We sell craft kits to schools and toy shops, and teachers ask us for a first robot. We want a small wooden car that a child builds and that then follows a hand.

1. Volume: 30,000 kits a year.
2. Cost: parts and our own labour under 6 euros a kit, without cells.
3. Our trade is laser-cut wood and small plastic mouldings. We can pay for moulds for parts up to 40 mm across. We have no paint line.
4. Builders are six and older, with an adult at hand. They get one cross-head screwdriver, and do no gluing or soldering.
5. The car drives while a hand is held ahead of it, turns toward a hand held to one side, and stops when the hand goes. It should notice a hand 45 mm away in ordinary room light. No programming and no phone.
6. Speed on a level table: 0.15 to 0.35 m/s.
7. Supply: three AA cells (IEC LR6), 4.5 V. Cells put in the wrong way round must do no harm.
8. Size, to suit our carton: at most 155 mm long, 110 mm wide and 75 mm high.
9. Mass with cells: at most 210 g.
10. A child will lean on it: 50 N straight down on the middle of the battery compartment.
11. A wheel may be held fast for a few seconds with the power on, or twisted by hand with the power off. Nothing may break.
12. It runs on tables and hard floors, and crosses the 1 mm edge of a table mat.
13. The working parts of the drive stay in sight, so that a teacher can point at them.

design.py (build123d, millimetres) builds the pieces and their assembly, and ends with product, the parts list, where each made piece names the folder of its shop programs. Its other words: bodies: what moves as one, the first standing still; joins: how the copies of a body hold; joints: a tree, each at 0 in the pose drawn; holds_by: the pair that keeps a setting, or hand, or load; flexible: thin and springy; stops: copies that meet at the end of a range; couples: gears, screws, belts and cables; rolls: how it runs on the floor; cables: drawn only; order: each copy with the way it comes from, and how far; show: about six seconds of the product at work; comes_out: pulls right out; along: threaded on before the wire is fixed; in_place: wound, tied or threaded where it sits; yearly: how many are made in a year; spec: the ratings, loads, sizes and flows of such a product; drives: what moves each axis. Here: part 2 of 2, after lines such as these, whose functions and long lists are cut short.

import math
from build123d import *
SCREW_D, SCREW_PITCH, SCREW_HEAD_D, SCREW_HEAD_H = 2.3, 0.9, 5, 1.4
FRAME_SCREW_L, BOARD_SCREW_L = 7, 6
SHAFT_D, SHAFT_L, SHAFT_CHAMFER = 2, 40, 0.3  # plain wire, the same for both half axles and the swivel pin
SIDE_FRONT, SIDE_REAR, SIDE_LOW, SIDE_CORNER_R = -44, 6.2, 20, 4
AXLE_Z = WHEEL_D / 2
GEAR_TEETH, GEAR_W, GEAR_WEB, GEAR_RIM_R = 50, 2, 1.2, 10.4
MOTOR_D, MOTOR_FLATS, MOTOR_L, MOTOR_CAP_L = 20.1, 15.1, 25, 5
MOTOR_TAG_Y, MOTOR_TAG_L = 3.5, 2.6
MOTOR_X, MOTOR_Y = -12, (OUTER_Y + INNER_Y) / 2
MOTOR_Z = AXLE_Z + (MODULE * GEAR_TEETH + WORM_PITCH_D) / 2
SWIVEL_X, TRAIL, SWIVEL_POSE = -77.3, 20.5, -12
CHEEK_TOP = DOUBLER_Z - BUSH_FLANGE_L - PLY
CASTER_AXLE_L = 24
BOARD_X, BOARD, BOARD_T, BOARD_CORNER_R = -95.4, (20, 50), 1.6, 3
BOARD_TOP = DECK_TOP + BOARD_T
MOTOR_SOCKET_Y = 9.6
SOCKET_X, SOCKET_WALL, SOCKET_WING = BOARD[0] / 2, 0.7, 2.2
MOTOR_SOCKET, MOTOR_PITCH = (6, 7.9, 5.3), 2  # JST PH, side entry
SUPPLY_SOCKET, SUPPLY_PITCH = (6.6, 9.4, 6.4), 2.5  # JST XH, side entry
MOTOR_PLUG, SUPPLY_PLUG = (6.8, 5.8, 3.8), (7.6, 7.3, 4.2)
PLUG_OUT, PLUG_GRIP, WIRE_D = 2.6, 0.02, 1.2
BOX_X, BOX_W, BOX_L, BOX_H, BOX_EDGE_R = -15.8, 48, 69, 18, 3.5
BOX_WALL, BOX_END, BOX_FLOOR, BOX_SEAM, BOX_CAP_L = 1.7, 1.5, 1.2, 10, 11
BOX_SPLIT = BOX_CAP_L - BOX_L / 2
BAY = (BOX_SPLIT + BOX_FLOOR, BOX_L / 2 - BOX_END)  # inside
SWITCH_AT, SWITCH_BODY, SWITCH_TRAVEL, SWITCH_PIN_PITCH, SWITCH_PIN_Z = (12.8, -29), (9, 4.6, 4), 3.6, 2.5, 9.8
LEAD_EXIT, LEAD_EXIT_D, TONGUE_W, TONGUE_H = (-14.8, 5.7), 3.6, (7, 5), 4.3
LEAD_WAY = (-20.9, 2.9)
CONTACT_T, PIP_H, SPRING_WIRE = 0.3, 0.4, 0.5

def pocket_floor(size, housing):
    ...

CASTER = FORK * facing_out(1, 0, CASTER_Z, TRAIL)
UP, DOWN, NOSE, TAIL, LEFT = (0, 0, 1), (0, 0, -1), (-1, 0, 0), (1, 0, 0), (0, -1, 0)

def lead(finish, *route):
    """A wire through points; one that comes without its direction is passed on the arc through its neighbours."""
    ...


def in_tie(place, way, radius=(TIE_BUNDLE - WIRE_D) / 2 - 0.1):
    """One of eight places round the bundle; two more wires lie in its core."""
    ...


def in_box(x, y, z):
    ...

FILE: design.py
def in_plug(y, size, housing):
    return (BOARD_X + SOCKET_X + PLUG_OUT - 0.8, y, BOARD_TOP + pocket_floor(size, housing) + housing[2] / 2), NOSE


# (side, pole): the way from the deck's opening through the tie toward the plug
MOTOR_ROUTES = {
    (-1, -1): [(-46.5, -23.1, 41.2), (-51.3, -18.1, 46.2), (-57.4, -9.9, 47.5), in_tie(4, NOSE), (-71.1, -5.8, 47.7), (-77, -8.7, 46.5)],
    (-1, 1): [(-46.3, -21.3, 40.8), (-50.7, -17, 46.3), (-56.8, -8.7, 47.4), in_tie(5, NOSE), (-71, -4.3, 47.6), (-77, -7.2, 46.4)],
    (1, -1): [(-46.1, 18.8, 41), (-48.9, 10.7, 45.1), (-56, 1.8, 46), in_tie(7, NOSE), (-72.6, 4.7, 45.2), (-78, 8.1, 46)],
    (1, 1): [(-46.7, 20.5, 41), (-50.2, 11.1, 44.7), (-57.1, 4.6, 47.1), in_tie(0, NOSE), (-72.7, 6.2, 46.1), (-77.8, 10, 45.7)],
}


def motor_lead(side, pole):
    """From a solder tag, under the front motor plate, and up through the deck."""
    y, low, riser_x = side * MOTOR_Y, MOTOR_Z - MOTOR_FLATS / 2 - MOTOR_TAG_L + 0.8, SIDE_FRONT - 0.2
    return lead("white pvc", ((MOTOR_X - MOTOR_L + MOTOR_CAP_L / 2 - 0.2, y + pole * MOTOR_TAG_Y, low), NOSE), ((riser_x + 5.6, y + pole * 2.8, low), (-1, -pole * 0.3, 0)),
                ((riser_x, y + pole, low + 5.6), (0, -pole * 0.2, 1)), ((riser_x, y + pole * WIRE_D / 2, MOTOR_Z), UP),
                *MOTOR_ROUTES[side, pole], in_plug(side * MOTOR_SOCKET_Y + pole * MOTOR_PITCH / 2, MOTOR_SOCKET, MOTOR_PLUG))


# The box's two leads are longer than the way, and are folded into a figure of eight under the tie.
PLUS_LEAD = lead("red pvc", (in_box(LEAD_WAY[0], BAY[1] - CONTACT_T, LEAD_WAY[1]), LEFT), (in_box(LEAD_WAY[0], BOX_SPLIT + 0.6, LEAD_WAY[1]), LEFT),
                 (-34.2, -27.8, 48), (in_box(LEAD_EXIT[0] + 0.8, BOX_END / 2 - BOX_L / 2, LEAD_EXIT[1] - 0.2), (0.1, -1, 0)),
                 (-31.5, -38.5, 49.8), (-37.4, -38.6, 49.6), (-41.7, -32, 48.9), (-44.2, -23.4, 48.2), (-49, -14.5, 48), (-56, -6, 46.6), in_tie(6, NOSE),
                 (-70.5, -0.5, 44.8), (-75.8, 2.6, 46.5), (-75.1, 1.7, 52.8), (-70.5, -1.1, 53), in_tie(0, TAIL, WIRE_D / 2),
                 (-58.2, 0.3, 51.6), (-51.9, 0.4, 52.1), (-50.6, -6.7, 50.7), (-56.7, -8, 50.1), in_tie(2, NOSE),
                 (-72.2, -1.3, 50.6), (-77.4, 1.1, 48.4), in_plug(SUPPLY_PITCH / 2, SUPPLY_SOCKET, SUPPLY_PLUG))
MINUS_LEAD = lead("black pvc", (in_box(SWITCH_AT[0] - SWITCH_PIN_PITCH - 0.4, SWITCH_AT[1], SWITCH_PIN_Z), NOSE), (-17.8, -28, 52.6),
                  (-26.5, -29.7, 52.1), (in_box(LEAD_EXIT[0] - 0.5, BOX_END / 2 - BOX_L / 2, LEAD_EXIT[1] + 0.4), (-0.4, -1, 0)),
                  (-34.9, -37, 51.4), (-40, -35.3, 51.2), (-42.3, -27.7, 50.2), (-45.8, -18.1, 49.3), (-50.6, -9, 49.2), (-56, -3.7, 48.8), in_tie(4, NOSE, WIRE_D / 2),
                  (-71.2, 1, 47.3), (-74.8, 8.2, 47.4), (-72.2, 9.9, 51.6), (-69.6, 5.4, 53.6), in_tie(1, TAIL),
                  (-58.6, -0.2, 52.7), (-52.3, 0, 53.4), (-50.8, -7.9, 52.7), (-56, -9.1, 49.3), in_tie(3, NOSE),
                  (-71.4, -1.8, 49.3), (-77.5, -0.9, 47.6), in_plug(-SUPPLY_PITCH / 2, SUPPLY_SOCKET, SUPPLY_PLUG))
SWITCH_LINK = lead("black pvc", (in_box(SWITCH_AT[0], BAY[0], SWITCH_PIN_Z), LEFT), (in_box(SWITCH_AT[0], SWITCH_AT[1] + 0.25, SWITCH_PIN_Z), LEFT))

# ---------------------------------------------------------------- product
MOTOR = "small brushed DC motor 130, 6 V, 12500 rpm, with side tags"
BATTERY_BOX = "battery holder with lid and switch 3 x AA, 69 x 48 x 18, 4.5 V, forked ribs before the plus contacts"
# A motor has 6 ohm, and gives 4 mN m an ampere over its idle 0.1 A; cells and fuse have 0.8 ohm, and the two transistors in its way 0.23.
# That leaves it 4 V for 0.4 mN m at 0.2 A and 6200 rpm. Stalled, it gives 2.2 mN m at 0.65 A on fresh cells (4.8 V), and 2 mN m at 4.5 V.
# The dry worm (lead angle 5.7 degrees) passes 30% of it, and holds the stopped wheel. The car runs at 0.2 m/s, and 0.24 on the level.
WORM_YIELD, MOTOR_RATED, MOTOR_STALL, MOTOR_RPM = 0.3, 0.0004, 0.0022, 6200


def plywood(folder):
    return {"folder": folder, "material": "plywood", "finish": "maple"}


def plain_shaft(length, grams):
    return {"bought": f"plain model shaft {SHAFT_D} x {length}, hard-drawn steel wire, ends chamfered, nickel plated", "material": "spring steel", "finish": "nickel steel", "grams": grams}


def tapping_screw(length, grams):
    return {"bought": f"washer-head tapping screw {SCREW_D} x {length}, cross recess, nickel plated", "material": "steel", "finish": "nickel steel", "grams": grams,
            "threads": [{"male": True, "d": SCREW_D, "pitch": -SCREW_PITCH, "from": [0, 0, 0], "to": [0, 0, -length]}]}


def put(*copies, way=None, travel=20):
    return {"put": list(copies), **({"from": list(way), "travel": travel} if way else {})}


def drive_unit(n, side):
    outer, inner, outward, inward = (1, 2, (0, -1, 0), (0, 1, 0)) if side < 0 else (4, 3, (0, 1, 0), (0, -1, 0))
    wheel = [put(f"Hub-{n}"), put(f"Tyre-{n}", way=outward), put(f"Half axle-{n}", way=inward), put(f"Collar-{n}", way=inward, travel=35)]
    # The axle goes in last, with its wheel on: the inner plate backs the gear, and the collar stops on the outer plate.
    return {"group": f"drive {n}", "steps": [
        put(f"Motor can-{n}", f"Motor end cap-{n}", f"Motor shaft-{n}"),
        put(f"Rear motor plate-{n}", way=TAIL), put(f"Worm-{n}", way=TAIL), put(f"Front motor plate-{n}", way=NOSE),
        put(f"Side plate-{inner}", way=inward), put(f"Worm cover-{n}", way=outward), put(f"Side plate-{outer}", way=outward), put(f"Axle gear-{n}", way=DOWN),
        {"group": f"wheel {n}", "steps": wheel}, put(f"@wheel {n}", way=outward, travel=35)]}


ACROSS_FORK, AHEAD_OF_FORK = (Vector(way).rotate(Axis.Z, SWIVEL_POSE) for way in ((0, 1, 0), NOSE))
WHEELS = (("left", 1, -1), ("right", 2, 1))

product = {
    "name": "Plywood infrared sensor car",
    "yearly": 30000,
    "pieces": {
        "Deck": plywood("deck"),
        "Doubler": plywood("doubler"),
        "Side plate": plywood("side_plate"),
        "Front motor plate": plywood("front_motor_plate"),
        "Rear motor plate": plywood("rear_motor_plate"),
        "Caster cheek": plywood("caster_cheek"),
        "Caster bridge": plywood("caster_bridge"),
        "Top bridge": plywood("top_bridge"),
        "Swivel bush": {"folder": "swivel_bush", "material": "acetal (POM)", "finish": "white plastic"},
        "Collar": {"folder": "collar", "material": "HDPE", "finish": "#ff8a1e plastic"},
        "Worm": {"folder": "worm", "material": "PA6", "finish": "white plastic"},
        "Worm cover": {"folder": "worm_cover", "material": "ABS", "finish": "clear"},
        "Axle gear": {"folder": "axle_gear", "material": "acetal (POM)", "finish": "white plastic"},
        "Hub": {"folder": "hub", "material": "PP", "finish": "white plastic"},
        "Tyre": {"folder": "tyre", "material": "TPE", "finish": "black rubber"},
        "Caster pulley": {"folder": "caster_pulley", "material": "acetal (POM)", "finish": "white plastic"},
        "Board": {"folder": "board", "material": "FR4", "finish": "black plastic"},
        "Caster ring": {"bought": "rubber drive ring, 22 bore, 2 cord, NBR 70", "material": "rubber NBR", "finish": "black rubber", "grams": 0.3},
        "Half axle": plain_shaft(SHAFT_L, 1),
        "Swivel pin": plain_shaft(SHAFT_L, 1),
        "Caster axle": plain_shaft(CASTER_AXLE_L, 0.6),
        "Frame screw": tapping_screw(FRAME_SCREW_L, 0.3),
        "Board screw": tapping_screw(BOARD_SCREW_L, 0.28),
        "Motor can": {"bought": MOTOR, "material": "steel", "finish": "zinc steel", "grams": 14.5},
        "Motor end cap": {"bought": MOTOR, "material": "nylon", "finish": "#a8281e plastic", "grams": 1.5},
        "Motor shaft": {"bought": MOTOR, "material": "steel", "finish": "steel", "grams": 0.9},
        "Emitter": {"bought": "infrared LED 5 mm, 940 nm, 20 degree beam, 1.3 V 100 mA", "material": "epoxy", "finish": "clear", "grams": 0.3},
        "Receiver": {"bought": "infrared phototransistor SFH 300 FA, 5 mm, daylight filter", "material": "epoxy", "finish": "black plastic", "grams": 0.3},
        "Motor socket": {"bought": "PH 2.0 socket, 2 pins, side entry, surface mount, 2 A", "material": "nylon", "finish": "#e6dcc0 plastic", "grams": 0.3},
        "Supply socket": {"bought": "XH 2.5 socket, 2 pins, side entry, surface mount, 3 A", "material": "nylon", "finish": "#e6dcc0 plastic", "grams": 0.4},
        "Motor plug": {"bought": "PH 2.0 plug, 2 crimp contacts, 2 A", "material": "nylon", "finish": "white plastic", "grams": 0.2},
        "Supply plug": {"bought": "XH 2.5 plug, 2 crimp contacts, 3 A", "material": "nylon", "finish": "white plastic", "grams": 0.3},
        "Box tray": {"bought": BATTERY_BOX, "material": "ABS", "finish": "#35373c plastic", "grams": 10.5},
        "Box cap": {"bought": BATTERY_BOX, "material": "ABS", "finish": "#35373c plastic", "grams": 1.6},
        "Box lid": {"bought": BATTERY_BOX, "material": "ABS", "finish": "#35373c plastic", "grams": 5.5},
        "Box switch": {"bought": BATTERY_BOX, "material": "steel", "finish": "black steel", "grams": 0.5},
        "Switch knob": {"bought": BATTERY_BOX, "material": "acetal", "finish": "black plastic", "grams": 0.1},
        "Bridge contact": {"bought": BATTERY_BOX, "material": "spring steel", "finish": "nickel steel", "grams": 0.6, "flexible": True},
        "Minus contact": {"bought": BATTERY_BOX, "material": "spring steel", "finish": "nickel steel", "grams": 0.3, "flexible": True},
        "Plus contact": {"bought": BATTERY_BOX, "material": "steel", "finish": "nickel steel", "grams": 0.4},
        "Cell": {"bought": "CELL AA", "material": "alkaline cell", "finish": "nickel steel", "grams": 23},
        "Foam tape": {"bought": "removable double-sided foam tape pad 40 x 15 x 2", "material": "foam", "finish": "black foam", "grams": 0.1},
        "Lace": {"bought": "braided nylon lace 2 x 80, ends sealed", "material": "pa66", "finish": "natural white nylon", "grams": 0.1, "flexible": True},
    },
    "bodies": {
        "frame": ["Deck-1"],
        **{f"{name} wheel": [f"Half axle-{n}", f"Axle gear-{n}", f"Hub-{n}", f"Tyre-{n}", f"Collar-{n}"] for name, n, _ in WHEELS},
        **{f"{name} rotor": [f"Motor shaft-{n}", f"Worm-{n}"] for name, n, _ in WHEELS},
        "caster fork": ["Top bridge-1", "Caster bridge-1", "Caster cheek-1", "Caster cheek-2", *[f"Frame screw-{n}" for n in (5, 6, 7, 8)]],
        "caster wheel": ["Caster axle-1", "Caster pulley-1", "Caster ring-1"],
        "knob": ["Switch knob-1"],
        "lid": ["Box lid-1"],
    },
    "joins": [
        ["Doubler-1", "Deck-1", "glue"],
        *[[f"Half axle-{n}", copy, "press"] for n in (1, 2) for copy in (f"Axle gear-{n}", f"Hub-{n}", f"Collar-{n}")],
        *[[f"Tyre-{n}", f"Hub-{n}", "press"] for n in (1, 2)],  # stretched on over the band
        *[[f"Motor shaft-{n}", f"Worm-{n}", "press"] for n in (1, 2)],
        *[[f"{motor}-{n}", f"{plate}-{n}", "press"] for n in (1, 2) for motor, plate in (("Motor can", "Rear motor plate"), ("Motor end cap", "Front motor plate"))],
        *[[f"{end} motor plate-{n}", f"Side plate-{k}", "press"] for n in (1, 2) for end in ("Front", "Rear") for k in (2 * n - 1, 2 * n)],
        *[[f"Worm cover-{n}", f"Side plate-{k}", "press"] for n in (1, 2) for k in (2 * n - 1, 2 * n)],
        *[["Swivel bush-1", copy, "press"] for copy in ("Deck-1", "Doubler-1")],
        *[["Swivel pin-1", copy, "press"] for copy in ("Collar-3", "Collar-4")],
        ["Caster axle-1", "Caster pulley-1", "press"],
        ["Caster ring-1", "Caster pulley-1", "press"],  # stretched into the groove
        *[[f"{piece}-{n}", "Board-1", "solder"] for piece in ("Emitter", "Receiver", "Motor socket") for n in (1, 2)],
        ["Supply socket-1", "Board-1", "solder"],
        *[[f"Motor plug-{n}", f"Motor socket-{n}", "press"] for n in (1, 2)],  # all three plugs hold by a friction lock, and pull out by hand
        ["Supply plug-1", "Supply socket-1", "press"],
        *[[f"Foam tape-{n}", copy, "glue"] for n in (1, 2) for copy in ("Deck-1", "Box tray-1")],
        *[["Box cap-1", copy, "press"] for copy in ("Box tray-1", "Box switch-1")],
    ],
    "joints": [
        *[{"name": f"{name} wheel", "type": "hinge", "on": "frame", "moves": f"{name} wheel", "at": [0, s * MOTOR_Y, AXLE_Z], "axis": [0, -1, 0]} for name, _, s in WHEELS],
        *[{"name": f"{name} rotor", "type": "hinge", "on": "frame", "moves": f"{name} rotor", "at": [MOTOR_X, s * MOTOR_Y, MOTOR_Z], "axis": [1, 0, 0]} for name, _, s in WHEELS],
        {"name": "swivel", "type": "hinge", "on": "frame", "moves": "caster fork", "at": [SWIVEL_X, 0, CHEEK_TOP], "axis": [0, 0, 1]},
        {"name": "caster wheel", "type": "hinge", "on": "caster fork", "moves": "caster wheel", "at": list(CASTER.position), "axis": list(-ACROSS_FORK)},
        {"name": "switch", "type": "slide", "on": "frame", "moves": "knob", "at": list(in_box(*SWITCH_AT, BOX_H)), "axis": [-1, 0, 0], "range": [0, SWITCH_TRAVEL], "holds_by": ["Switch knob-1", "Box switch-1"]},
        {"name": "lid", "type": "slide", "on": "frame", "moves": "lid", "at": list(in_box(0, 0, BOX_SEAM)), "axis": [0, 1, 0], "range": [0, BOX_L - BOX_CAP_L], "comes_out": True},
    ],
    "stops": [
        *[{"joint": "switch", "at": end, "between": ["Switch knob-1", "Box cap-1"]} for end in (0, SWITCH_TRAVEL)],
        {"joint": "lid", "at": 0, "between": ["Box lid-1", "Box cap-1"]},
    ],
    "couples": [{"follows": f"{name} rotor", "drive": f"{name} wheel", "ratio": GEAR_TEETH, "between": [f"Worm-{n}", f"Axle gear-{n}"]} for name, n, _ in WHEELS],
    "drives": [{"joint": f"{name} wheel", "by": [f"Motor can-{n}", f"Motor shaft-{n}"], "rated": MOTOR_RATED * GEAR_TEETH * WORM_YIELD, "peak": MOTOR_STALL * GEAR_TEETH * WORM_YIELD,
                "speed": 6 * MOTOR_RPM / GEAR_TEETH} for name, n, _ in WHEELS],
    "rolls": {"along": list(NOSE), "wheels": [["left wheel", "Tyre-1"], ["right wheel", "Tyre-2"], ["caster wheel", "Caster ring-1"]]},
    # One rail: 4.5 V from three AA cells, 0.5 A at rated load and 1.3 A with both motors stalled; 26 AWG wire, 2 A and 3 A plugs.
    # The slide switch, the only stop, lies in the minus lead; red and black go to the supply socket J1.
    # Behind J1 a resettable fuse (holds 0.75 A) guards cells and leads, and MOSFET Q5 (4 A) in the plus line blocks if the cells are reversed.
    # Left motor: MOSFET Q1 (2.5 A, under 0.1 W at stall), socket J2, white pair. Right motor: MOSFET Q2, socket J3, white pair.
    # The right receiver feeds the comparator of Q1 and the left one that of Q2, so the car turns toward what it sees.
    # Both emitters burn at 45 mA from the rail; the trimmer is set just above the room's light, for a reach of 50 to 90 mm on a hand. Emitters and receivers are soldered to the board, and need no cable.
    "cables": [PLUS_LEAD, MINUS_LEAD, SWITCH_LINK, *[motor_lead(*end) for end in MOTOR_ROUTES]],
    "order": [
        put("Deck-1"), put("Doubler-1", way=DOWN), put("Swivel bush-1", way=DOWN),
        *[step for _, n, s in WHEELS for step in (drive_unit(n, s), put(f"@drive {n}", way=DOWN))],
        put(*[f"Frame screw-{n}" for n in (1, 2, 3, 4)], way=UP),
        {"group": "caster", "steps": [
            put("Caster pulley-1"), put("Caster ring-1", way=ACROSS_FORK), put("Caster axle-1", way=ACROSS_FORK),
            put("Caster cheek-1", way=-ACROSS_FORK), put("Caster cheek-2", way=ACROSS_FORK), put("Caster bridge-1", way=DOWN), put("Top bridge-1", way=UP),
            put("Frame screw-5", "Frame screw-6", way=UP), put("Frame screw-7", "Frame screw-8", way=DOWN)]},
        # The pin goes in from below, through the lower collar, which the bush backs, until it is flush with the upper one.
        put("@caster", way=DOWN), put("Collar-4", way=AHEAD_OF_FORK), put("Collar-3", way=UP), put("Swivel pin-1", way=DOWN, travel=SHAFT_L),
        {"group": "controller", "steps": [
            put("Board-1"), put("Motor socket-1", "Motor socket-2", "Supply socket-1", way=UP), put("Emitter-1", "Emitter-2", "Receiver-1", "Receiver-2", way=UP)]},
        put("@controller", way=UP), put("Board screw-1", "Board screw-2", way=UP),
        put("Foam tape-1", "Foam tape-2", way=UP),
        put("Box tray-1", "Box cap-1", "Box switch-1", "Switch knob-1", "Bridge contact-1", "Bridge contact-2", "Minus contact-1", "Plus contact-1", way=UP),
        put("Motor plug-1", "Motor plug-2", "Supply plug-1", way=TAIL, travel=8),
        {"put": ["Lace-1"], "in_place": "tied"},
        put("Cell-1", "Cell-2", "Cell-3", way=UP), put("Box lid-1", way=(0, 1, 0), travel=BOX_L),
    ],
    "show": [
        {"move": {"switch": SWITCH_TRAVEL}, "seconds": 0.6},
        {"light": True, "seconds": 0.3},
        {"move": {"roll": 70, "swivel": -SWIVEL_POSE}, "seconds": 1.1, "steady": True},
        {"move": {"roll": 140, "swivel": 30 - SWIVEL_POSE}, "seconds": 1.1, "steady": True},
        {"move": {"roll": 210, "swivel": -30 - SWIVEL_POSE}, "seconds": 1.1, "steady": True},
        {"move": {"roll": 280, "swivel": -SWIVEL_POSE}, "seconds": 1.1, "steady": True},
        {"move": {"switch": 0}, "seconds": 0.6},
        {"light": False, "seconds": 0.2},
    ],
    "spec": {
        "size": [135, 100, 65], "grams": 192, "volts": 4.5,
        "loads": [{"on": "Box lid-1", "newtons": 50, "way": list(DOWN), "at": list(in_box(0, 0, BOX_H))},  # a child leans on it
                  *[{"joint": f"{name} wheel", "newton_metres": MOTOR_STALL * GEAR_TEETH * WORM_YIELD} for name, _, _ in WHEELS]],  # a wheel is held fast
    },
}
